**Background**

A consumer brand sells floor-care products online and wants an entry-level robot vacuum cleaner that also damp-mops. It is for flats with hard floors and short rugs. A contract maker will build it.

**Goals**

- Vacuum and wipe in one pass, in straight lanes rather than at random, at 0.25 m/s or more. Reach the dirt along walls.
- Suction of 3,500 Pa with the mouth shut, 33 W at full power, and two hours of running on the lowest setting.
- Hold at least 250 ml of dust and 250 ml of water. Size drive and structure for 0.29 kg of water.
- Emptying, filling and cleaning need no tools. No water reaches the floor while the robot is parked.
- Cross 8 mm door sills, stop at stairs, and notice furniture at less than 5 N.

**Constraints**

- It passes under furniture that stands 85 mm off the floor. The hard body is at most 360 mm across.
- Mass is under 3 kg, dry.
- It takes the brand's stock battery: 14.4 V, 2,600 mAh, 74 x 68 x 19 mm, with its own protection board and plug.
- It charges on the brand's existing dock, which gives 19 V and 0.6 A through two contacts 59 mm apart under the robot's front.
- Safety follows IEC 60335-2-2.
- Volume is 50,000 a year. The ex-works cost is to stay under 50 dollars without the dock.
- The maker is an injection moulder with a hand assembly line. Its moulds may have slides but no lifters, and its presses run one material per shot.

## Design

Axes: x to the right, y forward from the wheel axle, z up from the floor. Sizes are in mm.

**What the floor asks of the drive**

1. **Load cases.** At the limits, the robot weighs 3 kg plus 0.29 kg of water and about 0.1 kg of dust, so 3.4 kg. With all of it on the wheels, each carries 17 N. A 60 tyre on an 8 mm sill has a lever of √(30² − 22²) = 20.4, so it needs 17 × 0.0204 = 0.35 N m. On a rug (rolling resistance 0.1) with the mop dragging, the robot needs about 4.5 N of push.

2. **Three gear stages.** A brushed 370 motor gives 3.2 mN m at its rated 5,600 rpm, and 9.6 at the current limit. Two stages of 5:1 would leave 0.0096 × 25 × 0.88² = 0.19 N m, too little for the sill. Three stages (10:50, 14:46, 13:47) make 59.4:1. That gives 0.39 N m at the limit and 0.13 rated, which is 8.6 N of push from both tyres. Speed is 94 rpm × 0.188 m = 0.30 m/s.

3. **Current limit at 0.59 A.** The last mesh then sees 0.39 N m / 14.1 mm = 28 N on 4.6 of face, about 34 MPa at a form factor of 0.3. At the motor's 1.1 A stall the stress would nearly double, close to what acetal bears. The gears alternate between PA6 and acetal.

4. **A swinging wheel.** The gear case swings 25 degrees about the motor's axis, 51 from the axle, so the wheel drops 51 × sin 25° = 21.6. A 12 N spring on a 27 horn presses it down with 12 × 27 / 51 = 6.4 N. The robot's weight holds the arm against its upper stop.

**Staying under 85 mm and 50 dollars**

5. **Gyro and wheel counts for navigation.** A laser turret adds about 20 to a 73 body and won't pass under 85; it is also the dearest sensor on offer. A 12-pole ring on the motor shaft gives 6 × 59.4 = 356 cycles a turn, or 0.5 mm of floor each. With a gyro, that is enough for lanes.

6. **A round body, wheels on its diameter.** The track is 240 and the hard body 320, so it turns on the spot. Battery and board lie ahead of the axle, where a caster carries the nose; dust and water lie behind it.

7. **A plain mouth and two side brushes.** A driven roller needs a third kind of gear drive and its own well. The mouth is 90 x 11, so 8 l/s rises through it at 8 m/s. Each brush reaches 80 from x = 90, so its tips pass the flank by 10. The brush drive is 36:1 and uses the wheel motors' brass pinion, so one part serves all four motors.

**Dust and water in one cartridge**

8. **One cartridge at the rear.** Separate bin and tank need two bays and two latches. Behind y = −54 the cartridge covers about 18,000 mm², enough for both at 42 of inner height. A button with a hook holds the cartridge, and foam gaskets push it back by about 1,630 mm² × 4 kPa = 7 N. Its polycarbonate halves are welded at z = 44.

9. **The way of the air.** Dirt passes a rubber flap and a 45 degree ramp into the bin. A sponge and 250 cm² of pleated paper follow, then the bought brushless fan. Its 48 impeller runs at 27,000 rpm, so the tips do 68 m/s. 3,500 Pa then needs a head coefficient of 3,500 / (1.2 × 68²) = 0.63.

10. **Water is pushed, not wicked.** A wick keeps wetting the floor at the dock. Here a small pump presses air into the tank, and two duckbill valves open at 1.5 kPa. A full tank's head is only 42 mm, or 0.4 kPa. In a closed tank, warming by about 3 K would use up the remaining 1.1 kPa, so the roof has a 0.4 vent. At 1.5 kPa it passes 0.6 × 50 m/s × 0.126 mm² = 3.8 ml/s, or 0.23 of the pump's 0.5 l/min. A drop that closes it gives way at 0.7 kPa.

11. **A floating mop.** Two springs press the cloth down with 2.3 N together. A tail roller, 1.5 off the floor, carries a full tank when the mop is off.

**Touching furniture, sills and stairs**

12. **Bumper.** Three infrared sensors look out through its window, for obstacles and walls. It travels 4. Two sprung levers push it out with 3.0 N together, and their flags clear two light barriers after about 1 mm, at about 3.5 N.

13. **Sills.** The pan is 9.5 up. Two skids, down to z = 4, lift the nose. On a rug the wheels sink and eat that clearance, so the bumper's lower edge is a 30 degree ramp up to z = 10.9; the sill lifts it instead of pressing it in. Once the wheels have come down again, a sill narrower than about 30 would catch the rib behind the mouth, 4.5 off the floor. Two more skids, from y = 6 to −55 and also down to z = 4, lift it over. From a standstill, a smooth tyre would need a friction of 20.4 / 22 = 0.93 at the sill. So 16 grooves, 5 wide and 2 deep, run straight across each tyre: the edge drops into one, and the lug above it bears down on the sill's top.

14. **Stairs.** Three infrared sensors look down at the front and both shoulders. The front one is 31.5 ahead of the trailing caster's contact, which leaves 0.1 s at full speed.

**Mouldings without lifters**

15. **Material and process.** At 50,000 a year, moulds pay for themselves. Housings are ABS, for cost and low warp. The chassis, gear cases and brush covers carry charging contacts or motors, and plain ABS would burn on if one overheats, so theirs is a flame-retardant grade, V-0. Moulded gears and levers are acetal or PA6. Most barbs are formed through windows in the wall below them, because there are no lifters. Tyres are separate TPE rings, because there is no second shot. Gaskets and the plastic trim sheets are die-cut.

16. **Bought parts.** These include motors, fan, pump, battery, valves, bushes, pins, magnets, switches, reed sensor, light barriers, pleats, hook tape and screws.

**Power and leads**

17. **Supply.** The charger limits voltage and current without the controller. A 3 A fuse guards the battery rail. The start key, either lift switch or the watchdog cuts the motor rail without firmware.

18. **Leads.** Most end in sockets round the main board's edge; the battery plugs in under it. Leads at motor voltage have PH plugs, the charging contacts' lead an XH plug and signal leads ZH plugs. None of the three fits another's socket, since such a swap could overheat a switch. Battery and key leads lie in loops, so that both come away far enough to unplug.

**Assembly**

1. Build wheel modules, brush drives, caster, ducts and the cartridge aside.
2. Fit charging pads, caster, drop sensors and inlet to the chassis.
3. Lower in the wheel modules, screw down their cradles, add lift switches and springs.
4. Add brush drives, obstacle sensors, fan, duct, pump, main board and bumper levers. Plug in and check the leads.
5. Plug in the keys' lead and lower on the top with lid, keys and bumper; drive six screws from below. Snap on the bumper strip.
6. Fit battery, cover and brushes. Slide in the cartridge, then the mop.

The battery comes out from below after two screws. Wheel modules need the top off, and the caster the main board too; I accept that for a closed underside, but not for the caster.

**Check against the brief**

- One pass: met in layout; the mop cloth, 226 wide, follows the mouth. That is only 90 wide, so how much dirt the brushes bring in from beside it is to be tested. Lanes: to be tested. Speed: met, 0.30 m/s at the motor's rated speed.
- Wall dirt: to be tested; the tips reach 10 past the flank.
- Suction: to be tested.
- 33 W: met; the rated load is 2.3 A at 14.4 V. Two hours: to be tested; if the lowest setting keeps to 17 W, the battery lasts 37 Wh / 17 W = 2.2 h. At full power it lasts 1.1 h.
- Capacity: estimated at 300 ml of dust and 280 ml of water; to be tested by filling.
- 0.29 kg of water: the drive carries it; the cartridge's strength is to be tested. It brings the centre of mass about onto the axle, so the nose can rise by some 2 mm.
- Tool-free care: met for emptying, filling, filter and mop. Missed for hair under the side brushes, which are held by a screw each, and at the caster. Brushes and caster must snap in, so that they pull out by hand; the snaps' shape and hold have to be worked out and tested.
- No water on the floor when parked: missed while the damp cloth is on, since it rests on the floor; it must come off. Question to the buyer: may a drip tray join the dock, or is taking the cloth off enough? The valves and the vent are to be tested.
- 8 mm sill: to be tested. The torque is 0.39 N m against the 0.35 needed, and suffices only if each gear stage passes on more than 85% of it, which is to be measured. At rest on the mouth's skids, each tyre is pressed down by only its spring's 6.4 N; at a friction of 0.8 the two push with 10 N. The skids' ramp, at 7.5 degrees and a friction of 0.3, asks for about 16 N × tan(7.5° + 17°) = 7.3 N, and the mop for about 1. Climbing and drag on rugs are to be tested, also starting from rest on either pair of skids.
- Stairs: to be tested. Nothing looks down at the rear, so firmware must limit reversing.
- Furniture under 5 N: 3.5 N head-on from the springs; friction and flank hits to be tested.
- 85 mm gap: met, 73 high and about 75 with the nose up. Body: met, 320.
- Mass: 2.39 kg estimated; to be weighed.
- Battery: met; the bay is 75.6 x 69.0 at its tightest and 20 high, for a pack of 74 x 68 x 19. Dock: met for spacing, with contacts at x = ±29.5, and for power, since charging takes 16.6 V × 0.5 A = 8.3 W of its 11.4 W. Whether its contacts reach the pads, 9 off the floor and 43 behind the nose, has to be checked on a dock before release.
- IEC 60335-2-2: to be tested. The parts that carry charging contacts or motors are flame-retardant.
- Cost: not costed; bought parts, mouldings and hand work must be priced against the 50 dollars before release. Decisions 5 and 7 and the shared parts serve it.

Two more weak spots: the gear covers' horns stand under 12 N for life, so their creep must be tested. Plugs of one series can still be swapped, though only at the same voltage, so leads are checked before the battery goes in.

**Brushes and caster still to be mended**

The model that follows still has screwed brushes and a clipped caster, not the snap-in ones asked for above. They hold up its release, because the brief asks for cleaning without tools.

design.py (build123d, millimetres) builds the pieces and their assembly, and ends with product, the parts list, where each made piece names the folder of its shop programs. Its other words: bodies: what moves as one, the first standing still; joins: how the copies of a body hold; joints: a tree, each at 0 in the pose drawn; stops: copies that meet at the end of a range; couples: gears, screws, belts and cables; followers: pushed along until they touch; rolls: how it runs on the floor; springs: their two ends; cables: drawn only; order: each copy with the way it comes from, and how far; show: about six seconds of the product at work; along: threaded on before the wire is fixed; limbs: a latch, tab or flap that bends as part of its piece; yearly: how many are made in a year; spec: the ratings, loads, sizes and flows of such a product; drives: what moves each axis; tools: tool points with their payload. Part 1 of 3:

FILE: design.py
"""+y is forward, +x its right side, the floor is z = 0."""
import math

from build123d import *


# ---------------------------------------------------------------- general
WALL = 2.0
DRAFT, LOW_DRAFT = 0.5, 1.5  # degrees on the faces along a mould's pull: tall walls, low walls
RIB_ROOT = 3.0  # a tall wall at its root
PILOT, CLEAR = 2.3, 3.2  # for 2.9 tapping screws
SMALL_PILOT, SMALL_CLEAR = 1.75, 2.4  # for 2.2 tapping screws
POST_D, SMALL_POST_D = 6.0, 4.6
BOARD_T = 1.6

# ---------------------------------------------------------------- body and top
BODY_R, BODY_EDGE = 156.2, 7.0
UNDER, FLOOR = 9.5, 12.0  # the chassis floor's two faces
WALL_TOP = 63.0
FRAME_R, FRAME_UNDER, FRAME_TOP = 156.0, 64.0, 67.0
LID_R, LID_FRONT_R, LID_TOP, LID_EDGE = 154.6, 142.4, 71.0, 3.8
TRIM_T, TRIM_R = 1.0, 142.0
STRIPE_Y, STRIPE_W = 55.5, 6.0
DISC_D, DISC_T, DISC_SUNK = 71.0, 0.5, 0.4
KEY_Y, KEY_W, KEY_L, KEY_CORNER, KEY_TOP, KEY_PITCH, KEY_TRAVEL = 98.0, 36.0, 31.0, 6.0, 71.4, 15.7, 0.25
KEY_BOARD_TOP, KEY_SCREW_X, KEY_FLANGE = 62.0, 25.0, (66.6, 67.7)
PILLARS = [(s * x, y) for x, y in ((143, 0), (50, 78), (122, -74)) for s in (-1, 1)]
PILLAR_TOP, PILLAR_COLLAR = 50.0, 2.0  # collars on the two rear pillars centre the top frame
LID_PEGS = [(s * x, y) for x, y in ((67, -67), (95, 0)) for s in (-1, 1)]
GRILLE_Y, GRILLE_Z = (-68, -52), (24, 30, 36, 42, 48, 54)  # exhaust slots in the left flank
STOP_T = 6.0  # foam transport stop

# ---------------------------------------------------------------- bumper
BUMPER_R, BUMPER_LOW, BUMPER_TOP, BUMPER_EDGE, BUMPER_DRAFT = 160.0, 12.0, 73.0, 7.0, 0.75
BUMPER_TRAVEL = 4.0  # it is concentric with the body when pressed home
BUMPER_INNER_R, BUMPER_END, FLANGE_UNDER = 139.5, 6.0, 71.5  # 0.5 over the trim, of which the tapes under lid and trim take 0.3
BUMPER_FEET = (-75, -12, 12, 75)  # degrees from the nose: it slides on these, on the top frame
BUMPER_PEGS, BUMPER_FLOAT, KNOCK_RIBS = [(-145.5, 22), (145.5, 22), (0, 148.8)], 1.5, (-46, -26.5, 26.5, 46)
PEG_FOOT, HOOK_TOP = FRAME_UNDER - 0.4, 64.9
WINDOW_X, WINDOW_Z, WINDOW_FLANGE = 130.0, (39.0, 58.0), 1.3  # infrared window
STRIP_R, STRIP_CLIPS, CLIP_W, CLIP_Z = 156.2, (-130, -70, 0, 70, 130), 6.0, 21.5
END_LUG, END_HOOK_X = BUMPER_END - 1.3, BUMPER_R - 1.8  # each end of the strip hooks over a lug on the bumper's end
REBATE_TOP, REBATE_END = 13.5, 8.0  # the strip's lip lies in this rebate
STRIP_RAMP, STRIP_RAMP_L = 30.0, 2.5  # its underside rides up a sill without pressing the bumper in
LEVER_AT, LEVER_Z, LEVER_H, LEVER_KNOB = (56.0, 136.0), 51.0, 6.0, 3.0
LEVER_SPRING_X, LEVER_SEAT_Y, BARRIER_AT = 42.0, 146.5, (30.0, 127.0)
FLAG_X, FLAG_TRIP = BARRIER_AT[0] + 0.7 - LEVER_AT[0], 1.2  # the flag clears the beam after this much travel
LEVER_W, LEVER_REST = 3.0, 0.2  # with the bumper off, the lever swings this far to the chassis wall

# ---------------------------------------------------------------- wheel modules
TYRE_D, TYRE_W, RIM_D, TRACK, TREADS = 60.0, 15.0, 51.0, 240.0, 16
AXLE_Z = TYRE_D / 2
WHEEL_STAGES = [(10, 50, 0.5), (14, 46, 0.6), (13, 47, 0.6)]  # pinion, wheel, module
SHIFT, BACKLASH = 0.3, 0.15  # in modules
GEAR_AT = [sum(m * (a + b) / 2 for a, b, m in WHEEL_STAGES[:k]) for k in range(4)]  # shafts along the arm
ARM = GEAR_AT[-1]
WHEEL_RATIO = math.prod(b / a for a, b, _ in WHEEL_STAGES)
DROP = 25.0  # degrees that the arm swings down
CASE_R, CASE_SEAM, CASE_W = 17.0, 9.0, 18.0
HUB_AT = CASE_W + 0.8
CASE_X = TRACK / 2 - TYRE_W / 2 - 1.2 - HUB_AT  # the motor's seat
CASE_SCREWS, CASE_SCREW_Z = [(-10, 8.2), (-10, -8.2), (ARM + 19.2, 0)], 11.5
SLEEVE_D, STUB_D = 28.0, 8.0  # the two trunnions
HORN_EYE, HORN_W, HORN_T, HORN_WING = 27.0, 8.0, 3.0, 16.0
HORN_X = CASE_X + CASE_SEAM + HORN_T / 2
CRADLE_LOW, CRADLE_HIGH, SPRING_POST_Y, SPRING_POST_W = 51.0, 63.5, -18.0, 3.4
SPRING_Z = AXLE_Z + HORN_EYE
CRADLE_SCREWS = [(CASE_X - 7.6, 10), (CASE_X + 25.6, 62), (137.4, -16)]
OUTER_BUSH_AT, PIN_SEAT, TYRE_STRETCH = 18.0, 1.97, 0.003
AXLE_HEX, AXLE_HEX_AT, AXLE_END = 5.0, 23.4, 30.2
PINION_W, PINION_BORE, PINION_AT, KNURL_D = 4.0, 2.0, 2.6, 2.03
MOTOR_D, MOTOR_L, MOTOR_SCREW = 24.4, 30.8, 8.5
SWITCH_TURN, SWITCH_TIP = 25.0, Vector(6.1, 5.4)  # the lift switch is turned, so that only its lever's tip rides on the horn's wing
SWITCH_AT = tuple(Vector(HORN_X - HORN_T / 2, ARM + 10.5) - SWITCH_TIP.rotate(Axis.Z, -SWITCH_TURN))[:2]  # the wing holds it shut for 20 of the 25 degrees, more than a sill or rug takes

# ---------------------------------------------------------------- caster
CASTER_Y, TRAIL, ROLLER_D, ROLLER_W = 120.0, 6.0, 18.0, 12.0
WELL_D, WELL_TOP, CASTER_BOSS_TOP, FORK_UNDER = 35.0, 27.0, 37.0, 20.3
SKID_X, SKID_UNDER = 19.6, 4.0  # two ramps that lift the nose onto a sill
MOUTH_SKID_X, MOUTH_SKID_Y = 63.0, (6.0, -36.0, -52.0, -55.0)  # two more lift the rib behind the mouth over a narrow sill

# ---------------------------------------------------------------- side brushes
BRUSH_AT, BRUSH_HEADING, BRUSH_R, BRUSH_TURN = (90.0, 92.0), 143.0, 80.0, 3.0  # the tips pass the bumper's flank by 10 and its nose by 8
BRUSH_STAGE = (10, 60, 0.5)  # twice
BRUSH_PITCH = BRUSH_STAGE[2] * (BRUSH_STAGE[0] + BRUSH_STAGE[1]) / 2
BRUSH_RATIO = (BRUSH_STAGE[1] / BRUSH_STAGE[0]) ** 2
RECESS_D, RECESS_TOP = 34.0, 15.0
BOX_R, BOX_WALL, BOX_UNDER, BOX_SEAM, BOX_TOP = 17.6, 1.6, 17.0, 23.5, 29.6
BOX_EARS = [(BRUSH_PITCH, 21.5), (BRUSH_PITCH, -21.5), (2 * BRUSH_PITCH + 21.5, 0)]
BRUSH_HEX, BRUSH_SEAT, BRUSH_UNDER, TUFT_Z = 5.5, 10.0, 5.6, 7.1
LOWER_BUSH_Z, UPPER_BUSH_Z = 15.9, 26.6
BRUSH_MOTOR_D, BRUSH_MOTOR_L = 32.0, 19.5

# ---------------------------------------------------------------- air way
MOUTH_X, MOUTH_Y, HOOD_TOP, INLET_SCREW_X = 45.0, (-49.4, -38.4), 34.0, 54.0  # 8 l/s rise through the mouth at 8 m/s
PORT_X, PORT_Z, FLAP_T, FLAP_HINGE = 36.0, (18.5, 29.5), 0.5, 31.0
FILTER_X, FILTER_Z, FILTER_DEPTH, FILTER_PLAY, FILTER_WALL = 76.0, (37.0, 55.0), 15.0, 0.15, 1.2
FILTER_ARM_X, FILTER_ARM_Z, FILTER_EAR_X = FILTER_X + 2.6, (38.5, 43.5), FILTER_X + 5.5  # outer faces of its spring arms and of its ears
PLEATS, PLEAT_DEPTH = 75, 12.0  # 250 cm2 of paper
CHUTE_X, CHUTE_Y, CHUTE_TOP = 40.5, (-70.0, -84.0), 28.0  # a ramp behind the flap's swing throws the dirt over its crest, and keeps it off the flap
FAN_AT, FAN_D, FAN_Z, FAN_EYE, FAN_EAR_Z = (0.0, -2.0), 56.0, (13.5, 34.5), 26.0, 20.0
FAN_SCREWS, DUCT_SCREWS = [(-31, -20), (31, -20)], [(-41, -6), (41, -6)]
DUCT_REAR, DUCT_UNDER, DUCT_Z = -49.6, 36.0, (38.0, 54.0)
GASKET_FOAM = "soft polyurethane sealing foam, 4 kPa at 30% squeeze (modulus 0.015 MPa)"
GASKET_T, GASKET_W = 4.0, 3.2  # squeezed to 2.9, port and filter gasket hold the cartridge back against its latch with 7 N

# ---------------------------------------------------------------- cartridge
TANK_R, TANK_UNDER, SEAM, TANK_ROOF, FASCIA_TOP = 155.8, 12.0, 44.0, 58.0, 62.6
TANK_X, TANK_FRONT, WING_Y, DIVIDER_Y = 87.0, -54.0, -90.0, -105.0
RECESS_X, RECESS_Z, RECESS_BEVEL = 16.5, (37.0, 59.0), 1.6  # window of the release button
DIVIDER, RIDGE_W, RIDGE_H, LEAD_IN = 1.8, 0.8, 0.4, 2.0  # inner walls; the ridge that melts in the weld; chamfers at the bay's mouth
LATCH_X, LATCH_Y, LATCH_Z, LATCH_TRAVEL, LATCH_SPRING_Y = 18.4, (-151.9, -141.1), (37.5, 60.5), 2.5, -145.6
HINGE_Y, HINGE_Z, KNUCKLE_D, KNUCKLE_X, DUST_LID_Z = -51.2, 60.3, 4.2, 46.0, 59.4  # the lid folds right down against the tank's front
CATCH_Y, OVERTRAVEL = LATCH_Y[0] - 0.02, 0.8  # the cartridge goes in this much further while its latch clicks
LID_GASKET_T, LID_MAGNET_AT, LID_MAGNET_Z = 2.0, (0.0, -113.0), TANK_ROOF + 0.3
OPENING_X, OPENING_Y = 71.0, (-100.0, -66.0)
FILL_AT, FILL_D, DRIPS, DRIP_D, AIR_AT, AIR_D = (-38.0, -122.0), 14.0, [(-30, -120), (30, -120)], 4.0, (102.0, 50.0), 6.0
VENT_AT, VENT_D = (38.0, -122.0), 0.4  # lets warmed air out, so that it doesn't open the drip valves
MOP_R, MOP_X, MOP_FRONT, CLOTH_T, HOLDER_TOP, HOLDER_RIM = 140.0, 112.0, -59.0, 3.0, 5.0, 7.2
MOP_BEND_Y, MOP_BEND_R, MOP_RAMP, MOP_RAMP_L = -78.0, 15.0, 20.0, 4.5  # the cloth's front edge turns up, behind the holder's nose
MOP_DROP, MOP_RISE, MOP_SPRING_AT = 1.5, 2.0, (40.0, -106.0)  # the holder floats on two springs
MOP_WELLS, MOP_HOOK_W, MOP_HOOK_T, MOP_SLIDE = [(TANK_X + 4.2, WING_Y - WALL), (56.0, -113.0)], 6.0, 2.8, 3.2  # it slides rearward onto four hooks
TAIL_AT, TAIL_D, TAIL_CHEEK_X, DETENT_Y = (-136.0, 6.5), 10.0, 9.0, -130.9  # a roller 1.5 off the floor carries a full tank while the mop is off
MAGNET_D, MAGNET_T, MAGNET_AT, REED_AT, REED_Z = 6.0, 3.0, (-72.0, -59.3), (-72.0, -43.0), 19.0
PUMP_D, PUMP_Y, PUMP_SCREW = 16.0, (-81.5, -43.5), (115.5, -55.0)
NOZZLE_D, NOZZLE_L, VALVE_FLANGE = 3.0, 5.0, 11.0
LABEL_ARC, LABEL_Z, LABEL_T = (8.0, 43.0), (24.0, 57.0), 0.3  # degrees from the rear toward +x

# ---------------------------------------------------------------- electrics
PACK, PACK_Y, BAY_TOP, COVER_SCREW_X, COVER_CUP_TOP = (74.0, 68.0, 19.0), 63.5, 33.5, 44.5, 14.6
MAIN_X, MAIN_Y, MAIN_Z, MAIN_NOTCH = 43.0, (34.0, 133.0), 46.0, (9.0, 5.0)
MAIN_SCREWS = [(s * 36.5, y) for y in (42, 108) for s in (-1, 1)]
MAIN_SOCKETS = {  # x, y, turn
    **{f"{side} {name}": (s * 38.5, y, 90) for s, side in ((-1, "left"), (1, "right")) for name, y in (("wheel", 66), ("lift", 78.5), ("brush", 87), ("drop", 96.5), ("obstacle", 117.5))},
    "reed": (-38.5, 53, 90), "pump": (38.5, 53, 90), "fan": (-7, 38.5, 0), "pads": (-17, 120, 0), "front drop": (-6, 121, 0), "front obstacle": (3.5, 121, 0), "keys": (17, 118, 0)}
BATTERY_SOCKET, KEY_SOCKET_X, ENCODER_SOCKET = (-26.0, 46.0), -17.0, 16.0  # the pack plugs in under the main board, through the roof of its bay
WIRE_FORK, LOW_RUN, RUN, HIGH_RUN = (50.0, 2.0), 55.0, 57.0, 60.5  # and the levels at which the leads cross over the main board
PAD_AT, PAD_W, PAD_T, PAD_TAB, PAD_TAB_L = (29.5, 121.0), 16.0, 0.5, 4.0, 5.6
BLADE_X, BLADE_W, BLADE_L = 6.0, 2.8, 10.5  # each pad's third tab stays upright: a DIN 46244 blade 2.8 x 0.5
DROP_R, DROP_TOP, DROP_SCREW, DROP_EYE = 145.5, 26.5, 14.5, 6.6  # lamp and receiver stand DROP_EYE each side of the middle
LENS_FACE, LENS_SEAT, LENS_WEDGE = 15.5, 16.7, (0.4, 4.8)  # the drop lenses stand back in a recess, where their beams cross on the floor
DROP_PLACES = [Rot(0, 0, a) * Pos(0, DROP_R) * Rot(0, 0, turn) for a, turn in ((60, 180), (0, 0), (-60, 0))]
OBSTACLE_Z, OBSTACLE_DEPTH, OBSTACLE_POST = 44.0, 9.8, (-14.0, 5.5)  # three more such boards look out through the bumper's window, for obstacles and walls
OBSTACLE_PLACES = [Rot(0, 0, a) * Pos(0, DROP_R) for a in (48, 0, -48)]


# ================================================================ outlines and features
def rect(x0, x1, y0, y1, corner=0.0):
    with BuildSketch() as outline:
        with Locations(((x0 + x1) / 2, (y0 + y1) / 2)):
            RectangleRounded(abs(x1 - x0), abs(y1 - y0), corner) if corner else Rectangle(abs(x1 - x0), abs(y1 - y0))
    return outline.sketch


def disc(d, *spots):
    with BuildSketch() as outline:
        with Locations(*[tuple(p) for p in spots or [(0, 0)]]):
            Circle(d / 2)
    return outline.sketch


def hexagon(across_flats):
    with BuildSketch() as outline:
        RegularPolygon(across_flats / 2, 6, major_radius=False)
    return outline.sketch


def slot(a, b, width):
    with BuildSketch() as outline:
        SlotCenterPoint(((a[0] + b[0]) / 2, (a[1] + b[1]) / 2), tuple(b), width)
    return outline.sketch


def poly(*points):
    """A closed outline; a third number rounds that corner."""
    corners = [p[:2] for p in points]
    if sum(a[0] * b[1] - a[1] * b[0] for a, b in zip(corners, corners[1:] + corners[:1])) < 0:
        corners.reverse()
    with BuildSketch() as outline:
        Polygon(*corners, align=None)
        for p in points:
            if len(p) > 2:
                fillet(outline.vertices().sort_by_distance((p[0], p[1], 0))[0], p[2])
    return outline.sketch


def rounded(shape, radius):
    with BuildSketch() as outline:
        add(shape)
        fillet(outline.vertices(), radius)
    return outline.sketch


def both(x, y):
    return [(-x, y), (x, y)]


def paired(outline):
    """The outline and its image on the other side of the centre line."""
    return Sketch(outline.faces() + [-face.mirror(Plane.YZ) if face.mirror(Plane.YZ).normal_at().Z < 0 else face.mirror(Plane.YZ) for face in outline.faces()])


def around(outline, count, start=0.0):
    return Sketch([face for k in range(count) for face in (Rot(0, 0, start + 360 * k / count) * outline).faces()])


def prism(outline, start, end, draft=DRAFT, axis="z"):
    """The outline extruded along an axis, narrowing by the draft on its way. Across x it is drawn in (y, z), across y in (x, z)."""
    plane = {"z": Plane.XY.offset(start), "x": Plane.YZ.offset(start), "y": Plane.XZ.offset(-start)}[axis]
    way = Vector(*[(end - start) * (axis == name) for name in "xyz"])
    solids = []
    for face in outline.faces():
        solid = Solid.extrude(plane * face, way)
        if draft:
            sides = [f for f in solid.faces() if abs(f.normal_at().dot(way.normalized())) < 0.5]
            solid = solid.draft(sides, Plane(plane.origin, z_dir=way), draft)
        solids.append(solid)
    return solids[0] if len(solids) == 1 else Compound(solids)


def spun(*profile, at=(0, 0)):
    """A profile of (radius, z) revolved about an upright axis; its seam lies to the left."""
    return Pos(*at) * Solid.revolve(Rot(0, 0, 180) * (Plane.XZ * poly(*profile).face()), 360, Axis.Z)


def join(*shapes):
    add([solid for shape in shapes for solid in shape.solids()])


def remove(*shapes):
    add([solid for shape in shapes for solid in shape.solids()], mode=Mode.SUBTRACT)


def pad(outline, start, end, draft=DRAFT, axis="z"):
    join(prism(outline, start, end, draft, axis))


def pocket(outline, start, end, draft=DRAFT, axis="z"):
    remove(prism(outline, start, end, draft, axis))


def pierce(outline, start, end, axis="z"):
    pocket(outline, start, end, 0, axis)


def lean(height, draft=DRAFT):
    """What a drafted face loses over that height."""
    return height * math.tan(math.radians(draft))


def screw_hole(at, d, mouth, depth):
    """A cored hole with a lead-in; a negative depth goes down. Pilots for tapping screws are drafted, seats are not."""
    way, taper = math.copysign(1, depth), lean(abs(depth)) / 2 * (d in (PILOT, SMALL_PILOT))
    return spun((0, mouth), (d / 2 + 0.3, mouth), (d / 2 + taper, mouth + 0.3 * way), (d / 2 - taper, mouth + depth), (0, mouth + depth), at=at)


def teeth(count, module, shift, gap_at=None):
    """An involute gear's outline at 20 degrees: a tooth on +x, or a gap at the angle given."""
    pressure, pitch = math.radians(20), count * module / 2
    base, tip, root = pitch * math.cos(pressure), pitch + module * (0.9 + shift), pitch - module * (1.2 - shift)
    involute = lambda angle: math.tan(angle) - angle
    half = lambda r: (math.pi / 2 + 2 * shift * math.tan(pressure) - BACKLASH) / count + involute(pressure) - involute(math.acos(min(base / r, 1)))
    point = lambda r, angle: Vector(r * math.cos(angle), r * math.sin(angle))
    foot = base if base > root + 0.05 else root
    flank, step, edges = (foot, (foot + tip) / 2, tip), 2 * math.pi / count, []
    for k in range(count):
        a = k * step + (0 if gap_at is None else math.radians(gap_at) + step / 2)
        for side in (-1, 1):
            edges.append(Edge.make_three_point_arc(*[point(r, a + side * half(r)) for r in flank]))
            if foot > root:
                edges.append(Edge.make_line(point(root, a + side * half(foot)), point(foot, a + side * half(foot))))
        edges.append(Edge.make_line(point(tip, a - half(tip)), point(tip, a + half(tip))))
        edges.append(Edge.make_line(point(root, a + half(foot)), point(root, a + step - half(foot))))
    return Sketch([Face(Wire(edges))])


# ================================================================ top: frame, lid, trim, keys
def key_opening(play):
    return rect(-KEY_W / 2 - play, KEY_W / 2 + play, KEY_Y - KEY_L / 2 - play, KEY_Y + KEY_L / 2 + play, KEY_CORNER + play)


def ramped_ribs(x, front, under):
    """A pair of ribs over the cartridge, which come down in a long ramp from the rear."""
    rear = OPENING_Y[0] - 12
    side = poly((rear, FRAME_UNDER), (rear + 30, under), (front + 1, under), (front + 1, FRAME_UNDER))
    return prism(paired(rect(x - 0.7, x + 0.7, rear - 1, front)), FRAME_UNDER, under - 1) & prism(side, -x - 2, x + 2, 0, "x")


def make_top_frame():
    peg = SMALL_POST_D / 2 + 0.2
    with BuildPart() as frame:
        join(spun((0, FRAME_TOP), (FRAME_R - 0.6, FRAME_TOP), (FRAME_R - lean(3.5, 1), FRAME_TOP - 0.5), (FRAME_R, WALL_TOP), (FRAME_R - WALL, WALL_TOP), (FRAME_R - WALL, FRAME_UNDER), (0, FRAME_UNDER)))
        pad(disc(POST_D + 0.3, *PILLARS), FRAME_UNDER, PILLAR_TOP)
        pad(disc(SMALL_POST_D + 0.4, *both(KEY_SCREW_X, KEY_Y)), FRAME_UNDER, KEY_BOARD_TOP, 0)
        ribs = paired(rect(29.3, 30.7, -48, 66) + rect(79.3, 80.7, -48, 66)) + [rect(-x, x, y - 0.7, y + 0.7) for x, y in ((80, -47.3), (80, -20), (80, 3), (80, 25), (30, 45), (30, 65.3))]
        pad(ribs, FRAME_UNDER, FRAME_UNDER - 4.5)  # stiffeners
        join(ramped_ribs(30, OPENING_Y[1] + 2, DUST_LID_Z + WALL + 0.6))  # keep the dust lid shut
        join(ramped_ribs(81, TANK_FRONT - 2, TANK_ROOF + 0.3))  # the cartridge's upper guides
        pad(disc(3.4, *both(SWITCH_AT[0] + 1.8, SWITCH_AT[1])), FRAME_UNDER, CRADLE_LOW + 5.9, LOW_DRAFT)  # hold the lift switches on their pegs
        pad(rect(-10, 10, -FRAME_R + 1.2, CATCH_Y), FRAME_UNDER, WALL_TOP, 0)  # catch for the latch
        remove(*[screw_hole(at, PILOT, PILLAR_TOP, 14) for at in PILLARS])
        pierce(disc(SMALL_PILOT, *both(KEY_SCREW_X, KEY_Y)), KEY_BOARD_TOP, FRAME_TOP)
        pierce(key_opening(2.1) + disc(4.2, *LID_PEGS) + rect(-8, 8, CATCH_Y, LATCH_Y[0] + 3 + OVERTRAVEL), FRAME_UNDER, FRAME_TOP)
        for x, y in BUMPER_PEGS:  # the end pegs have room sideways, so that a hit on a flank swings the bumper about the front one
            wide = peg + BUMPER_FLOAT * (x != 0)
            pierce(rect(x - wide, x + wide, y - BUMPER_TRAVEL - peg - 0.3, y + peg - 0.15, peg - 0.3), FRAME_UNDER, FRAME_TOP)
    return frame.part


def make_lid():
    trim_y, under = STRIPE_Y - STRIPE_W / 2, LID_TOP - TRIM_T - WALL
    with BuildPart() as lid:
        join(spun((0, FRAME_TOP), (LID_R, FRAME_TOP), (LID_R, LID_TOP, LID_EDGE), (0, LID_TOP)))
        pierce(rect(-170, 170, 0, 170) - disc(2 * LID_FRONT_R), FRAME_TOP, LID_TOP)  # the bumper's flange lies here
        pierce(rect(-170, 170, trim_y, 170), LID_TOP - TRIM_T, LID_TOP)  # seat of stripe and gloss segment
        pierce(disc(DISC_D + 0.6), LID_TOP - DISC_SUNK, LID_TOP)
        ribs = (disc(83.2) - disc(80.8)) + (disc(191.2) - disc(188.8)) + [Rot(0, 0, a) * rect(41, 170, -0.6, 0.6) for a in range(0, 360, 45) if a != 90]
        room = (disc(2 * LID_FRONT_R - 2 * WALL) + (disc(2 * LID_R - 6) & rect(-170, 170, -170, -WALL))) - ribs
        pierce(room + key_opening(2.1), FRAME_TOP, under)
        pad(disc(4, *LID_PEGS), under, FRAME_UNDER, 0)
        pierce(disc(1.8, *LID_PEGS), FRAME_UNDER, under)
        pierce(key_opening(0.25), FRAME_TOP, LID_TOP)
    return lid.part


def make_disc():
    with BuildPart() as medal:
        with BuildSketch():
            Circle(DISC_D / 2)
        extrude(amount=DISC_T)
    return medal.part


def make_gloss_segment():
    with BuildPart() as segment:
        pad(rounded(disc(2 * TRIM_R) & rect(-170, 170, STRIPE_Y + STRIPE_W / 2, 170), 1), 0, TRIM_T, 0)
        pierce(key_opening(0.3), 0, TRIM_T)
    return segment.part


def make_stripe():
    with BuildPart() as stripe:
        pad(rounded(disc(2 * TRIM_R) & rect(-170, 170, STRIPE_Y - STRIPE_W / 2, STRIPE_Y + STRIPE_W / 2), 0.6), 0, TRIM_T, 0)
    return stripe.part


def make_key():
    """The front key; the rear one is the same, turned round. It stands on its switch at z = FRAME_TOP."""
    def cap(grown, split):
        x, y = KEY_W / 2 + grown, KEY_L / 2 + grown
        return poly((-x, split), (x, split), (x, y, KEY_CORNER + grown), (-x, y, KEY_CORNER + grown))
    split = KEY_PITCH - KEY_L / 2
    with BuildPart() as key:
        pad(cap(0, split), FRAME_TOP, KEY_TOP)
        fillet(key.edges().group_by(Axis.Z)[-1], 0.5)
        pad(cap(1.5, split), *KEY_FLANGE, 0)  # 0.3 under the lid, so that the switch is never held down
        pocket(cap(-1.4, split + 1.4), KEY_FLANGE[0], KEY_TOP - 1.4)
        pad(disc(3, (0, KEY_PITCH / 2)), KEY_TOP - 1.4, FRAME_TOP, 0)
    return key.part


def transport_stop_outline():
    """Across y: a tongue wedged between lid and bumper, and an ear to pull it out by."""
    inner, outer = BUMPER_INNER_R, BUMPER_R + 2.5
    return poly((inner, LID_TOP, 1), (LID_FRONT_R + 0.3, LID_TOP), (LID_FRONT_R + 0.3, FRAME_TOP + 0.1, 1), (FRAME_R + 0.3, FRAME_TOP + 0.1), (FRAME_R + 0.3, 62, 1.5),
                (outer, 62, 3), (outer, 74, 7), (inner, 74, 1.5))


def make_transport_stop():
    with BuildPart() as stop:
        pad(transport_stop_outline(), 0, STOP_T, 0)
    return stop.part


# ================================================================ bumper
BUMPER_AT = (0, BUMPER_TRAVEL)


def bumper_radius(depth, z):
    """At a depth under its outer face."""
    return BUMPER_R - depth - lean(z - BUMPER_LOW, BUMPER_DRAFT)


def bumper_shell(outer, inner, z0, z1):
    """A band that follows the bumper's wall, between two depths."""
    return spun(*[(bumper_radius(depth, z), z) for depth, z in ((outer, z0), (outer, z1), (inner, z1), (inner, z0))], at=BUMPER_AT)


def bumper_room():
    return spun((0, BUMPER_LOW), (BUMPER_R - WALL, BUMPER_LOW), (bumper_radius(WALL, FLANGE_UNDER), FLANGE_UNDER, BUMPER_EDGE - WALL), (0, FLANGE_UNDER), at=BUMPER_AT)


def window_outline(grown):
    return rect(-WINDOW_X - grown, WINDOW_X + grown, WINDOW_Z[0] - grown, WINDOW_Z[1] + grown, 4 + grown)


def bumper_openings():
    return window_outline(0) + [rect(x - CLIP_W / 2 - 0.6, x + CLIP_W / 2 + 0.6, CLIP_Z - 0.05, CLIP_Z + 3) for x in STRIP_CLIPS]


def make_bumper():
    ribs = Sketch() + [Pos(*BUMPER_AT) * Rot(0, 0, a) * rect(-0.7, 0.7, 150, 165) for a in KNOCK_RIBS]  # take a knock into the rim of the top frame
    with BuildPart() as bumper:
        join(spun((0, BUMPER_LOW), (BUMPER_R, BUMPER_LOW), (bumper_radius(0, BUMPER_TOP), BUMPER_TOP, BUMPER_EDGE), (0, BUMPER_TOP), at=BUMPER_AT))
        remove(bumper_room() - (prism(ribs, BUMPER_TOP, WINDOW_Z[1] + 3.2) & bumper_shell(0, bumper_radius(0.05, WALL_TOP) - FRAME_R, 50, BUMPER_TOP)))
        remove(spun((0, 70), (BUMPER_INNER_R, 70), (BUMPER_INNER_R, FLANGE_UNDER + 0.8), (BUMPER_INNER_R + 6, BUMPER_TOP), (BUMPER_INNER_R + 6, 74), (0, 74)))  # bevelled inner edge
        pocket(rect(-170, 170, -170, BUMPER_END), BUMPER_TOP, CLIP_Z)
        pocket(rect(-170, 170, -170, END_LUG), CLIP_Z, BUMPER_LOW)
        pierce((disc(340, BUMPER_AT) - disc(2 * BUMPER_R - 2, BUMPER_AT)) & rect(-170, 170, REBATE_END, 170), BUMPER_LOW, REBATE_TOP)
        pad(disc(SMALL_POST_D, *BUMPER_PEGS), FLANGE_UNDER, PEG_FOOT)
        pad(Sketch() + [Pos(*BUMPER_AT) * Rot(0, 0, a) * rect(-0.7, 0.7, 147, 151) for a in BUMPER_FEET], FLANGE_UNDER, FRAME_TOP)
        remove(*[screw_hole(at, SMALL_PILOT, PEG_FOOT, 6) for at in BUMPER_PEGS])
        pierce(bumper_openings(), 60, 170, "y")
    return bumper.part


def make_infrared_window():
    with BuildPart() as window:
        join(bumper_shell(0.6, WALL, 30, 65) & prism(window_outline(-0.15), 60, 170, 0, "y"))  # sunk, so that furniture doesn't scratch it
        join(bumper_shell(WALL, WALL + WINDOW_FLANGE, 30, 65) & prism(window_outline(2.5), 60, 170, 0, "y"))
    return window.part


def make_bumper_strip():  # closes the gap under the bumper
    back, end = bumper_radius(WALL + 0.05, CLIP_Z), END_LUG - 0.2
    lips = (disc(2 * BUMPER_R, BUMPER_AT) - disc(2 * BUMPER_R - 1.8, BUMPER_AT)) + (disc(2 * back - 0.4, BUMPER_AT) - disc(2 * back - 2.3, BUMPER_AT))
    clip = spun((back - 1.55, BUMPER_LOW), (back - 0.2, BUMPER_LOW), (back, CLIP_Z), (back + 0.8, CLIP_Z), (back + 0.8, CLIP_Z + 0.4), (back - 0.4, CLIP_Z + 2.6), (back - 1.2, CLIP_Z + 2.6), at=BUMPER_AT)
    root = spun((0, UNDER), (back - 0.3, UNDER), (back - 0.2, BUMPER_LOW), (back - 0.2, CLIP_Z), (0, CLIP_Z), at=BUMPER_AT)
    hook = poly((end - 1.4, BUMPER_LOW), (end, BUMPER_LOW), (end + 0.1, CLIP_Z), (end + 0.9, CLIP_Z), (end + 0.9, CLIP_Z + 0.4), (end - 0.3, CLIP_Z + 2.6), (end - 1.1, CLIP_Z + 2.6))
    ramp = spun((BUMPER_R - STRIP_RAMP_L, UNDER), (BUMPER_R + 1, UNDER), (BUMPER_R + 1, UNDER + lean(STRIP_RAMP_L + 1, STRIP_RAMP)), at=BUMPER_AT)
    with BuildPart() as strip:
        join(spun((STRIP_R, UNDER), (BUMPER_R - 1.2, UNDER), (BUMPER_R, UNDER + 1.2), (BUMPER_R, BUMPER_LOW), (STRIP_R, BUMPER_LOW), at=BUMPER_AT))
        pierce(rect(-170, 170, -170, end - 1.4), UNDER, BUMPER_LOW)
        remove(ramp & prism(rect(-170, 170, REBATE_END, 170), UNDER, BUMPER_LOW, LOW_DRAFT))
        pad(lips & rect(-170, 170, REBATE_END + 0.3, 170), BUMPER_LOW, REBATE_TOP - 0.1, 0)  # the bumper's edge stands between two lips
        for x in STRIP_CLIPS:
            remove(prism(rect(x - CLIP_W / 2 - 0.5, x + CLIP_W / 2 + 0.5, 60, 170), UNDER, REBATE_TOP, LOW_DRAFT) - root)  # lets the mould reach the barb
            join(clip & prism(rect(x - CLIP_W / 2, x + CLIP_W / 2, 60, 170), BUMPER_LOW, CLIP_Z + 3))
        pierce(paired(rect(END_HOOK_X - 0.2, 170, end, end + 1.5)), UNDER, BUMPER_LOW)
        join(prism(hook, -170, 170, 0, "x") & prism(paired(rect(END_HOOK_X, BUMPER_R - 0.1, -10, 10)), BUMPER_LOW, CLIP_Z + 3))
    return strip.part


LEVER_REACH = math.sqrt((bumper_radius(WALL + WINDOW_FLANGE, LEVER_Z + LEVER_H - 1) - LEVER_KNOB) ** 2 - (LEVER_AT[1] - BUMPER_TRAVEL) ** 2) - LEVER_AT[0]


def make_bumper_lever():  # the right one; turned over, it is the left one
    half, knob = LEVER_H / 2, LEVER_KNOB
    outline = disc(8.6) + rect(FLAG_X - 0.8, LEVER_REACH, -LEVER_W / 2, LEVER_W / 2) + rect(FLAG_X - 0.8, FLAG_X + 0.8, BARRIER_AT[1] - LEVER_AT[1] - FLAG_TRIP, 0)
    with BuildPart() as lever:
        pad(outline, -half, half, 0)
        join(spun((0, -half), (knob - 1, -half), (knob, 1 - half), (knob, half - 1), (knob - 1, half), (0, half), at=(LEVER_REACH, 0)))  # chamfered, so that the window slides over it
        pierce(disc(SMALL_POST_D + 0.25) + disc(2.2, (LEVER_REACH, 0)), -LEVER_H, LEVER_H)
        pad(disc(3.2, (LEVER_SPRING_X - LEVER_AT[0], 0)), 1, 4.5, 0, "y")  # the spring's peg
    return lever.part


# ================================================================ chassis
def wheel_well(grown=0.0, part=None):
    """The right well seen from above: room for the gear case ("case") and for the tyre ("tyre")."""
    case = rect(CASE_X - 0.2 - grown, CASE_X + CASE_W + 0.2 + grown, -24.5 - grown, ARM + CASE_R + 1.5 + grown)
    tyre = rect(CASE_X + CASE_W - 0.8 - grown, TRACK / 2 + 10 + grown, -TYRE_D / 2 - 2.5 - grown, TYRE_D / 2 + 7.5 + grown)
    return {"case": case, "tyre": tyre}.get(part) or case + tyre


def saddles():
    """The right arm's two trunnion seats, half in the chassis and half in the cradle."""
    return [prism(disc(SLEEVE_D + 0.3, (ARM, AXLE_Z)), CASE_X - 4, CASE_X + 1, 0, "x"), prism(disc(STUB_D + 0.3, (ARM, AXLE_Z)), CASE_X + CASE_W - 1, CASE_X + CASE_W + 4, 0, "x")]


def brush_place(side):
    return Pos(side * BRUSH_AT[0], BRUSH_AT[1]) * Rot(0, 0, 90 + side * (BRUSH_HEADING - 90))


def spot(place, x=0.0, y=0.0):
    return tuple((place * Pos(x, y)).position)[:2]


BAY_FRONT, BAY_WING = TANK_FRONT + OVERTRAVEL + 0.02 - lean(SEAM - FLOOR), WING_Y + OVERTRAVEL + 0.15 - lean(SEAM - FLOOR)


def cartridge_bay():
    """All that lies behind the chassis."""
    return prism(rect(-180, 180, -180, BAY_WING), FLOOR, 80, -DRAFT) + prism(rect(-180, 180, -180, BAY_WING), 0, FLOOR, 0)


def grille_outline():
    return Sketch() + [rect(y - 6.5, y + 6.5, z - 1.5, z + 1.5, 1.2) for y in GRILLE_Y for z in GRILLE_Z]


def pack_bay(grown=0.0):
    return rect(-PACK[0] / 2 - 1 - grown, PACK[0] / 2 + 1 + grown, PACK_Y - PACK[1] / 2 - 0.7 - grown, PACK_Y + PACK[1] / 2 + 0.7 + grown, 2 + grown)


def cover_ears(grown=0.0):
    return slot(*both(COVER_SCREW_X, PACK_Y), 9.6 + 2 * grown)


def chassis_posts():
    """(where, top, pilot) of every screw post that stands on the floor."""
    posts = [(at, AXLE_Z, PILOT) for x, y in CRADLE_SCREWS for at in both(x, y)]
    posts += [(at, FAN_EAR_Z, PILOT) for at in FAN_SCREWS] + [(at, DUCT_UNDER, PILOT) for at in DUCT_SCREWS] + [(at, MAIN_Z, PILOT) for at in MAIN_SCREWS[2:]]
    posts += [(spot(brush_place(side), *ear), BOX_SEAM - BOX_WALL, SMALL_PILOT) for side in (-1, 1) for ear in BOX_EARS]
    posts += [(spot(place, DROP_SCREW), DROP_TOP - BOARD_T, SMALL_PILOT) for place in DROP_PLACES]
    posts += [(spot(place, *OBSTACLE_POST), OBSTACLE_Z - 4, SMALL_PILOT) for place in OBSTACLE_PLACES]
    return posts + [(PUMP_SCREW, AIR_AT[1] - 1, PILOT), (REED_AT, REED_Z, SMALL_PILOT)]


def floor_ribs():
    """Stiffeners that tie the wells to one another and to the rim."""
    across = [rect(x0, x1, y - 0.8, y + 0.8) for x0, x1, y in ((49, CASE_X - 1, -23), (42, CASE_X - 1, -13), (42, CASE_X - 1, 2), (42, CASE_X - 1, 18), (39, CASE_X - 1, 33))]
    to_rim = [rect(x0, math.sqrt((BODY_R - 4.2) ** 2 - y * y), y - 0.8, y + 0.8) for x0, y in ((131, -28), (131, 16), (131, 32), (112, 44), (TANK_X + 2, -64))]
    return paired(Sketch() + across + to_rim + rect(65.2, 66.8, -27, 33))

def make_chassis():
    outer = BODY_R + lean(BODY_EDGE)
    top = outer - lean(WALL_TOP - UNDER)
    caster, brushes, levers, (fork_x, fork_y) = (0, CASTER_Y), both(*BRUSH_AT), both(*LEVER_AT), WIRE_FORK
    envelope = spun((0, UNDER), (outer, UNDER, BODY_EDGE), (top, WALL_TOP), (0, WALL_TOP))
    with BuildPart() as chassis:
        join(envelope)
        remove(spun((0, FLOOR), (outer - RIB_ROOT, FLOOR, BODY_EDGE - RIB_ROOT), (top - WALL, WALL_TOP), (0, WALL_TOP)))
        x, front, wing = TANK_X + 0.3, BAY_FRONT, BAY_WING
        bay_wall = poly((MOUTH_X + 3, front), (x, front), (x, wing - 3), (170, wing - 3), (170, wing + RIB_ROOT), (x + RIB_ROOT, wing + RIB_ROOT), (x + RIB_ROOT, front + RIB_ROOT), (MOUTH_X + 3, front + RIB_ROOT))
        spring_seat = rect(LEVER_SPRING_X - 4.4, LEVER_SPRING_X + 4.4, LEVER_SEAT_Y - 3, 160) - rect(LEVER_SPRING_X - 2.3, LEVER_SPRING_X + 2.3, 130, LEVER_SEAT_Y - lean(LEVER_Z + LEVER_H / 2 - FLOOR))
        inside = spun((0, UNDER + 1), (outer - 1.2, UNDER + 1, BODY_EDGE - 1), (top - 1, WALL_TOP), (0, WALL_TOP))
        join(prism(paired(bay_wall), FLOOR, WALL_TOP) & inside, prism(paired(spring_seat), FLOOR, LEVER_Z + LEVER_H) & inside)
        remove(cartridge_bay())
        pierce(poly((wing, FLOOR), (wing, FLOOR - 1.7), (wing + 1.5 * LEAD_IN, FLOOR)), -x, x, "x")  # ramp for the cartridge
        # raised wells for wheels, battery, caster and brushes
        pad(paired(wheel_well(2.4)), FLOOR, AXLE_Z)
        pad(pack_bay(2.1), FLOOR, BAY_TOP + WALL)
        pad(cover_ears(2.1), FLOOR, COVER_CUP_TOP + WALL)
        pad(disc(WELL_D + 2 * WALL, caster) + rect(-9, 9, 98, 104), FLOOR, WELL_TOP + WALL)
        pad(disc(8.4, caster), WELL_TOP + WALL, CASTER_BOSS_TOP)
        pad(disc(RECESS_D + 2 * WALL, *brushes), FLOOR, BOX_UNDER)
        pad(Sketch() + [rect(AIR_AT[0] - 10.5, AIR_AT[0] + 10.5, y - 1.1, y + 1.1) for y in (PUMP_Y[0] + 5, PUMP_Y[1] - 6)], FLOOR, AIR_AT[1] - 3)  # the pump's saddles
        pad(floor_ribs(), FLOOR, FLOOR + 9)
        pad(paired(rect(39, 73, 93.2, 94.8)), FLOOR, BOX_UNDER)  # the brush drives rest on these ribs
        pad(paired(rect(fork_x - 4.5, fork_x + 4.5, fork_y - 1.2, fork_y + 1.2)), FLOOR, HIGH_RUN - 1.3)  # forks for the leads of pump and reed sensor
        skid = poly((CASTER_Y + 28, UNDER), (CASTER_Y + 2, SKID_UNDER, 10), (CASTER_Y - 10, SKID_UNDER, 10), (CASTER_Y - 20, UNDER))
        join(prism(paired(rect(SKID_X - 0.9, SKID_X + 0.9, 90, 160)), UNDER, 0, LOW_DRAFT) & prism(skid, -30, 30, 0, "x"))
        ramp_start, ramp_end, flat_end, skid_end = MOUTH_SKID_Y
        mouth_skid = poly((ramp_start, UNDER), (ramp_end, SKID_UNDER, 10), (flat_end, SKID_UNDER, 1.5), (skid_end, UNDER))
        join(prism(paired(rect(MOUTH_SKID_X - 0.9, MOUTH_SKID_X + 0.9, -70, 20)), UNDER, 0, LOW_DRAFT) & prism(mouth_skid, -80, 80, 0, "x"))
        # pillars for the top frame, pivots for the bumper levers, screw posts
        pad(disc(11.6, *PILLARS), FLOOR, PILLAR_TOP)
        pad(disc(9.6, *PILLARS[-2:]), PILLAR_TOP, PILLAR_TOP + PILLAR_COLLAR)
        pad(disc(7.6, *levers), FLOOR, LEVER_Z - 0.1)
        pad(disc(SMALL_POST_D, *levers), LEVER_Z - 0.1, LEVER_Z + LEVER_H + 0.2)
        pad(disc(POST_D + 0.2, *MAIN_SCREWS[:2]), BAY_TOP + WALL, MAIN_Z)
        pad(disc(POST_D + 0.2, *both(COVER_SCREW_X, PACK_Y)), COVER_CUP_TOP + WALL, COVER_CUP_TOP + 10)
        join(*[prism(disc(POST_D if pilot == PILOT else SMALL_POST_D, at), z, FLOOR, -DRAFT) for at, z, pilot in chassis_posts()])
        # hollows from below
        pocket(paired(wheel_well()), FLOOR, AXLE_Z, -DRAFT)
        remove(prism(paired(wheel_well()), UNDER, FLOOR, 0), prism(pack_bay(), UNDER, BAY_TOP), prism(disc(WELL_D, caster), UNDER, WELL_TOP), prism(disc(RECESS_D, *brushes), UNDER, RECESS_TOP))
        pocket(cover_ears(0.3), UNDER, COVER_CUP_TOP)
        remove(prism(disc(7.8, *PILLARS), UNDER, PILLAR_TOP - WALL), prism(disc(4.2, *levers), UNDER, LEVER_Z - 1.8),
               *[prism(disc(3.4, at), UNDER, z - 10.5) for at, z, _ in chassis_posts() if z > 25])
        # screw holes
        remove(*[screw_hole(at, pilot, z, -8.6) for at, z, pilot in chassis_posts() if z > FAN_EAR_Z], *[screw_hole(at, pilot, z, FLOOR - 0.6 - z) for at, z, pilot in chassis_posts() if z <= FAN_EAR_Z],
               *[screw_hole(at, PILOT, MAIN_Z, -9.5) for at in MAIN_SCREWS[:2]], *[screw_hole(at, SMALL_PILOT, LEVER_Z + LEVER_H + 0.2, -6) for at in levers],
               *[screw_hole(at, PILOT, COVER_CUP_TOP, 8.4) for at in both(COVER_SCREW_X, PACK_Y)],
               *[screw_hole(at, POST_D + 0.25, PILLAR_TOP + PILLAR_COLLAR, -PILLAR_COLLAR) for at in PILLARS[-2:]])
        remove(prism(disc(CLEAR, *PILLARS), PILLAR_TOP - 3, PILLAR_TOP, 0), screw_hole(caster, 4.15, WELL_TOP, CASTER_BOSS_TOP - WELL_TOP), prism(disc(13.3, *brushes), RECESS_TOP, BOX_UNDER, 0),
               prism(rect(-29, 29, PACK_Y - 32.5, PACK_Y - 8.5, 2), BAY_TOP, BAY_TOP + WALL, 0))
        # openings in the floor: mouth, inlet bosses, drop sensors, tabs of the charging pads
        tabs = [rect(x - PAD_TAB / 2 - 0.3, x + 0.3 + (BLADE_X + BLADE_W / 2 if s > 0 else PAD_TAB / 2), y + s * PAD_W / 2 - 0.55, y + s * PAD_W / 2 + 0.55) for x, y in both(*PAD_AT) for s in (-1, 1)]
        pierce(rect(-MOUTH_X, MOUTH_X, *MOUTH_Y, 2) + disc(POST_D + 0.4, *both(INLET_SCREW_X, sum(MOUTH_Y) / 2)) + tabs, UNDER, FLOOR)
        pierce(Sketch() + [place * rect(-10.2, 10.2, -4.2, 4.2, 1.7) for place in DROP_PLACES], UNDER, FLOOR + 1)
        # notches in the walls: trunnions, pump, air valve, filter, levers, infrared, leads
        remove(*saddles(), *[s.mirror(Plane.YZ) for s in saddles()], prism(disc(PUMP_D, AIR_AT), PUMP_Y[0], PUMP_Y[1], 0, "y"))
        remove(prism(rect(AIR_AT[0] - 7, AIR_AT[0] + 7, wing - 2, wing + 4), AIR_AT[1] - 7, WALL_TOP, -DRAFT), prism(rect(-FILTER_EAR_X - 1.5, FILTER_EAR_X + 1.5, front - 2, front + 4), HOOD_TOP, WALL_TOP, -DRAFT),
               prism(paired(rect(65, 90, 120, LEVER_AT[1] + LEVER_W / 2 + LEVER_REST) + rect(71, 90, 120, 150)), LEVER_Z - 1.5, WALL_TOP, -DRAFT), prism(rect(-30, 30, 146, 160), MAIN_Z - 2, WALL_TOP, -DRAFT),
               *[prism(place * rect(-17.7, 10.2, 4, 14), OBSTACLE_Z - 4, WALL_TOP, -DRAFT) for place in OBSTACLE_PLACES],
               prism(paired(rect(fork_x - 1.8, fork_x + 1.8, fork_y - 2, fork_y + 2)), LOW_RUN - 1.3, WALL_TOP, -LOW_DRAFT))
        remove(prism(grille_outline(), -170, -110, 0, "x") - prism(disc(2 * outer - 8), 0, 80, 0))
    return chassis.part


def make_battery_cover():
    cups = both(COVER_SCREW_X, PACK_Y)
    with BuildPart() as cover:
        pad(pack_bay(-0.3) + cover_ears(), UNDER, FLOOR, 0)
        pad(disc(9.6, *cups), FLOOR, COVER_CUP_TOP, 0)
        pad(pack_bay(-0.3) - pack_bay(-1.6), FLOOR, FLOOR + 1.5, 0)  # the pack lies on this rim and the ribs
        pad(paired(rect(12, 13.3, PACK_Y - 33.5, PACK_Y + 33.5)), FLOOR, FLOOR + 1.5, 0)
        pierce(disc(6.4, *cups), UNDER, COVER_CUP_TOP - 1.9)
        pierce(disc(CLEAR, *cups), UNDER, COVER_CUP_TOP)
    return cover.part


def make_battery_pad():  # foam over the pack
    with BuildPart() as foam:
        pad(rect(-25, 25, -15, 15, 2), 0, 1.5, 0)
    return foam.part


def make_charging_pad(folded=True):  # two of its tabs are folded over on the chassis floor
    t, tab, y = PAD_T, PAD_TAB / 2, PAD_W / 2 - PAD_T / 2
    rise = FLOOR - UNDER
    with BuildPart() as contact:
        pad(rect(-PAD_W / 2, PAD_W / 2, -y + 1, y - 1), -t, 0, 0)
        for s in (-1, 1):
            path = [(s * 5, -t), (s * (y + t), -t, 2 * t)] + ([(s * (y + t), rise + t, 2 * t), (s * (y - 3), rise + t), (s * (y - 3), rise), (s * y, rise, t)] if folded else [(s * (y + t), PAD_TAB_L), (s * y, PAD_TAB_L)])
            pad(poly(*path, (s * y, 0, t), (s * 5, 0)), -tab, tab, 0, "x")
        pad(poly((5, -t), (y + t, -t, 2 * t), (y + t, BLADE_L), (y, BLADE_L), (y, 0, t), (5, 0)), BLADE_X - BLADE_W / 2, BLADE_X + BLADE_W / 2, 0, "x")
    return contact.part


def sensor_chambers(inset=0.0):
    """One for the lamp and one for the receiver; their walls reach the board."""
    return paired(rect(DROP_EYE - 2.2 + inset, DROP_EYE + 2.2 - inset, inset - 2.8, 2.8 - inset))


def make_drop_sensor_housing():  # black, so that no light crosses it
    with BuildPart() as housing:
        pad(rect(-10, 10, -4, 4, 1.5), DROP_TOP, UNDER)
        pad(rect(9, DROP_SCREW + 3, -3, 3, 0.8), DROP_TOP, DROP_TOP - BOARD_T, 0)
        pocket(sensor_chambers() + rect(-3.2, 3.2, -2.8, 2.8), DROP_TOP, LENS_SEAT)  # the socket's pins lie in the middle bay
        pocket(rect(-DROP_EYE - 2.2, DROP_EYE + 2.2, -2.8, 2.8, 0.4), UNDER, LENS_FACE)
        pierce(sensor_chambers(0.6) + disc(SMALL_CLEAR, (DROP_SCREW, 0)), UNDER, DROP_TOP)
    return housing.part


def make_drop_lens():  # a prism in each chamber: the two beams cross near the floor
    seat, (thin, thick) = LENS_SEAT, LENS_WEDGE
    with BuildPart() as lens:
        pad(rect(-1.55, 1.55, -2.15, 2.15), seat, LENS_FACE, 0)
        join(prism(rect(-2.05, 2.05, -2.65, 2.65), seat, seat + thick) & prism(poly((-3, seat), (3, seat), (3, seat + thin), (-3, seat + thick)), -3, 3, 0, "y"))
    return lens.part


def make_obstacle_sensor_housing():  # drawn about its board's face, looking along +y
    (x, y), boss = OBSTACLE_POST, (DROP_SCREW, 0)
    with BuildPart() as housing:
        pad(rect(-10, 10, -4, 4), 0, OBSTACLE_DEPTH, DRAFT, "y")
        pad(rect(x - 3.5, -9, -4, -4 + BOARD_T), 0, y + 3.5, DRAFT, "y")  # forked ear, screwed to the chassis
        pad(disc(SMALL_POST_D + 0.2, boss) + rect(9, DROP_SCREW, -0.7, 0.7), 0, 6, DRAFT, "y")  # boss for the board's screw
        pocket(sensor_chambers(), 0, OBSTACLE_DEPTH, DRAFT, "y")
        pocket(rect(-3.2, 3.2, -2.8, 2.8), 0, OBSTACLE_DEPTH - 1.2, DRAFT, "y")
        pierce(disc(SMALL_PILOT, boss), 0, 6, "y")
        pierce(disc(SMALL_CLEAR, (x, y)) + poly((x - SMALL_CLEAR / 2, y), (x + SMALL_CLEAR / 2, y), (x + SMALL_CLEAR / 2 + 0.1, -1), (x - SMALL_CLEAR / 2 - 0.1, -1)), -5, 0)
    return housing.part


# ================================================================ wheel module
# Its pieces are drawn about the motor's axis: z points outboard from the motor's seat, x to the axle.
def case_outline(radius):
    return slot((0, 0), (ARM, 0), 2 * radius)


def make_gear_case():
    pins, axle, tail = [(u, 0) for u in GEAR_AT[1:3]], (ARM, 0), CASE_SCREWS[2]
    with BuildPart() as case:
        pad(case_outline(CASE_R) + slot(axle, tail, 6), CASE_SEAM, 0, LOW_DRAFT)
        pocket(case_outline(CASE_R - WALL), CASE_SEAM, WALL, LOW_DRAFT)
        pad(case_outline(CASE_R - 1.05) - case_outline(CASE_R - WALL), CASE_SEAM, CASE_SEAM + 1.2, LOW_DRAFT)  # lip that keeps the grease in
        pad(disc(6, *CASE_SCREWS[:2]), WALL, CASE_SEAM, LOW_DRAFT)
        join(prism(disc(5, pins[0]), WALL, 2.8, 0), prism(disc(5, pins[1]), WALL, 6.3, LOW_DRAFT), prism(disc(11.4, axle), WALL, 5.2, LOW_DRAFT))
        pad(disc(SLEEVE_D), 0, -6, LOW_DRAFT)  # inner trunnion, round the motor
        pocket(disc(MOTOR_D + 0.6), -6, 0, LOW_DRAFT)
        pierce(disc(6.6) + disc(CLEAR, (0, MOTOR_SCREW), (0, -MOTOR_SCREW)), 0, WALL)
        remove(prism(disc(PIN_SEAT, *pins), 1, 7, 0), screw_hole(axle, 7.96, 5.2, WALL - 5.2), *[screw_hole(at, SMALL_PILOT, CASE_SEAM, -7.8) for at in CASE_SCREWS])
    return case.part


def make_left_gear_cover():
    pins, axle, tail, inside = [(u, 0) for u in GEAR_AT[1:3]], (ARM, 0), CASE_SCREWS[2], CASE_W - WALL
    with BuildPart() as cover:
        pad(case_outline(CASE_R), CASE_SEAM, CASE_W, LOW_DRAFT)
        pad(slot(axle, tail, 6), CASE_SEAM, CASE_SCREW_Z, 0)
        pad(slot((0, 12), (0, HORN_EYE), HORN_W), CASE_SEAM, CASE_SEAM + HORN_T, 0)  # horn for the spring
        pad(poly((0, 9), (0, HORN_EYE - 1), (-HORN_WING, HORN_EYE - 1, 0.5), (-HORN_WING, 9)), CASE_SEAM, CASE_SEAM + HORN_T, 0)  # its wing, for the lift switch
        pocket(case_outline(CASE_R - WALL), CASE_SEAM, inside, LOW_DRAFT)
        pad(disc(7.4, *CASE_SCREWS[:2]), inside, CASE_SEAM, LOW_DRAFT)
        pocket(case_outline(CASE_R - 0.95) - case_outline(CASE_R - WALL - 0.2), CASE_SEAM, CASE_SEAM + 1.4, LOW_DRAFT)
        pad(disc(5, pins[0]), inside, 11.2, LOW_DRAFT)
        pad(disc(5, pins[1]), inside, 15.8, 0)
        pad(disc(STUB_D), CASE_W, CASE_W + 5)  # outer trunnion
        pad(disc(13, axle), CASE_W, OUTER_BUSH_AT + 5, LOW_DRAFT)
        remove(prism(disc(STUB_D - 3.6), CASE_W + 5, CASE_W), prism(disc(4.8, *CASE_SCREWS[:2]), CASE_W, CASE_SCREW_Z, LOW_DRAFT), prism(disc(9.8, axle), inside, OUTER_BUSH_AT + 0.8, LOW_DRAFT),
               screw_hole(axle, 8.96, OUTER_BUSH_AT + 0.8, 3.2), prism(disc(2.15, *pins), 11, 17.05), prism(disc(7, axle), OUTER_BUSH_AT + 5, OUTER_BUSH_AT, 3))
        pierce(disc(SMALL_CLEAR, *CASE_SCREWS) + disc(3, (0, HORN_EYE)), CASE_SEAM, 25)
    return cover.part


def make_right_gear_cover():
    with BuildPart() as cover:
        join(make_left_gear_cover().mirror(Plane.XZ))
    return cover.part


def make_motor_pinion():
    count, _, module = WHEEL_STAGES[0]
    with BuildPart() as pinion:
        pad(teeth(count, module, SHIFT), 0, PINION_W, 0)
        remove(screw_hole((0, 0), PINION_BORE, 0, PINION_W))  # reamed, and pressed on the shaft's knurl
    return pinion.part


def compound_gear(wheel, wheel_z, pinion, pinion_z):
    """A wheel and a pinion in one, for a 2 mm pin; the wheel is cored on its free side."""
    (_, count, module), (pinion_count, _, pinion_module) = wheel, pinion
    free, held = wheel_z
    with BuildPart() as gear:
        pad(teeth(count, module, -SHIFT, gap_at=180), free, held, 0)
        pierce(disc(module * (count - 3) - 3.4) - disc(5.4), free, held + math.copysign(1.6, free - held))
        pad(teeth(pinion_count, pinion_module, SHIFT), held, pinion_z, 0)
        pierce(disc(2.1), free, pinion_z)
    return gear.part


def make_first_gear():
    return compound_gear(WHEEL_STAGES[0], (3, 6), WHEEL_STAGES[1], 11)


def make_second_gear():
    return compound_gear(WHEEL_STAGES[1], (6.5, 10.5), WHEEL_STAGES[2], 15.6)


def make_axle_gear():
    _, count, module = WHEEL_STAGES[2]
    with BuildPart() as gear:
        pad(teeth(count, module, -SHIFT, gap_at=180), 11, 15.8, 0)
        for z0, z1 in ((11, 12.5), (14.3, 15.8)):
            pierce(disc(22.6) - disc(10.4), z0, z1)
        remove(screw_hole((0, 0), 6.0, 11, 4.8))  # pressed on the axle's knurl
    return gear.part


AXLE_PROFILE = [(0, 2.3), (1.7, 2.3), (1.98, 2.6), (1.98, 6.1), (3.5, 6.1), (3.5, 11), (3.03, 11), (3.03, 15.5), (2.98, 15.7), (2.98, AXLE_HEX_AT - 0.1), (2.9, AXLE_HEX_AT), (2.9, AXLE_END - 0.4), (2.5, AXLE_END), (0, AXLE_END)]


def make_axle():
    with BuildPart() as axle:
        join(spun(*AXLE_PROFILE))
        pierce(disc(8) - hexagon(AXLE_HEX), AXLE_HEX_AT, AXLE_END)
        pierce(disc(3), AXLE_END - 8, AXLE_END)  # M3
        remove(spun((0, AXLE_END - 8), (1.25, AXLE_END - 8), (1.25, AXLE_END - 10), (0, AXLE_END - 10.75)))
    return axle.part


HUB_W, HUB_WEB = TYRE_W + 2.4, AXLE_END - HUB_AT + 0.1


def rim_keys(grown):
    return around(rect(RIM_D / 2 - 1.5, RIM_D / 2 + 1 + grown, -1.2 - grown, 1.2 + grown), 4)
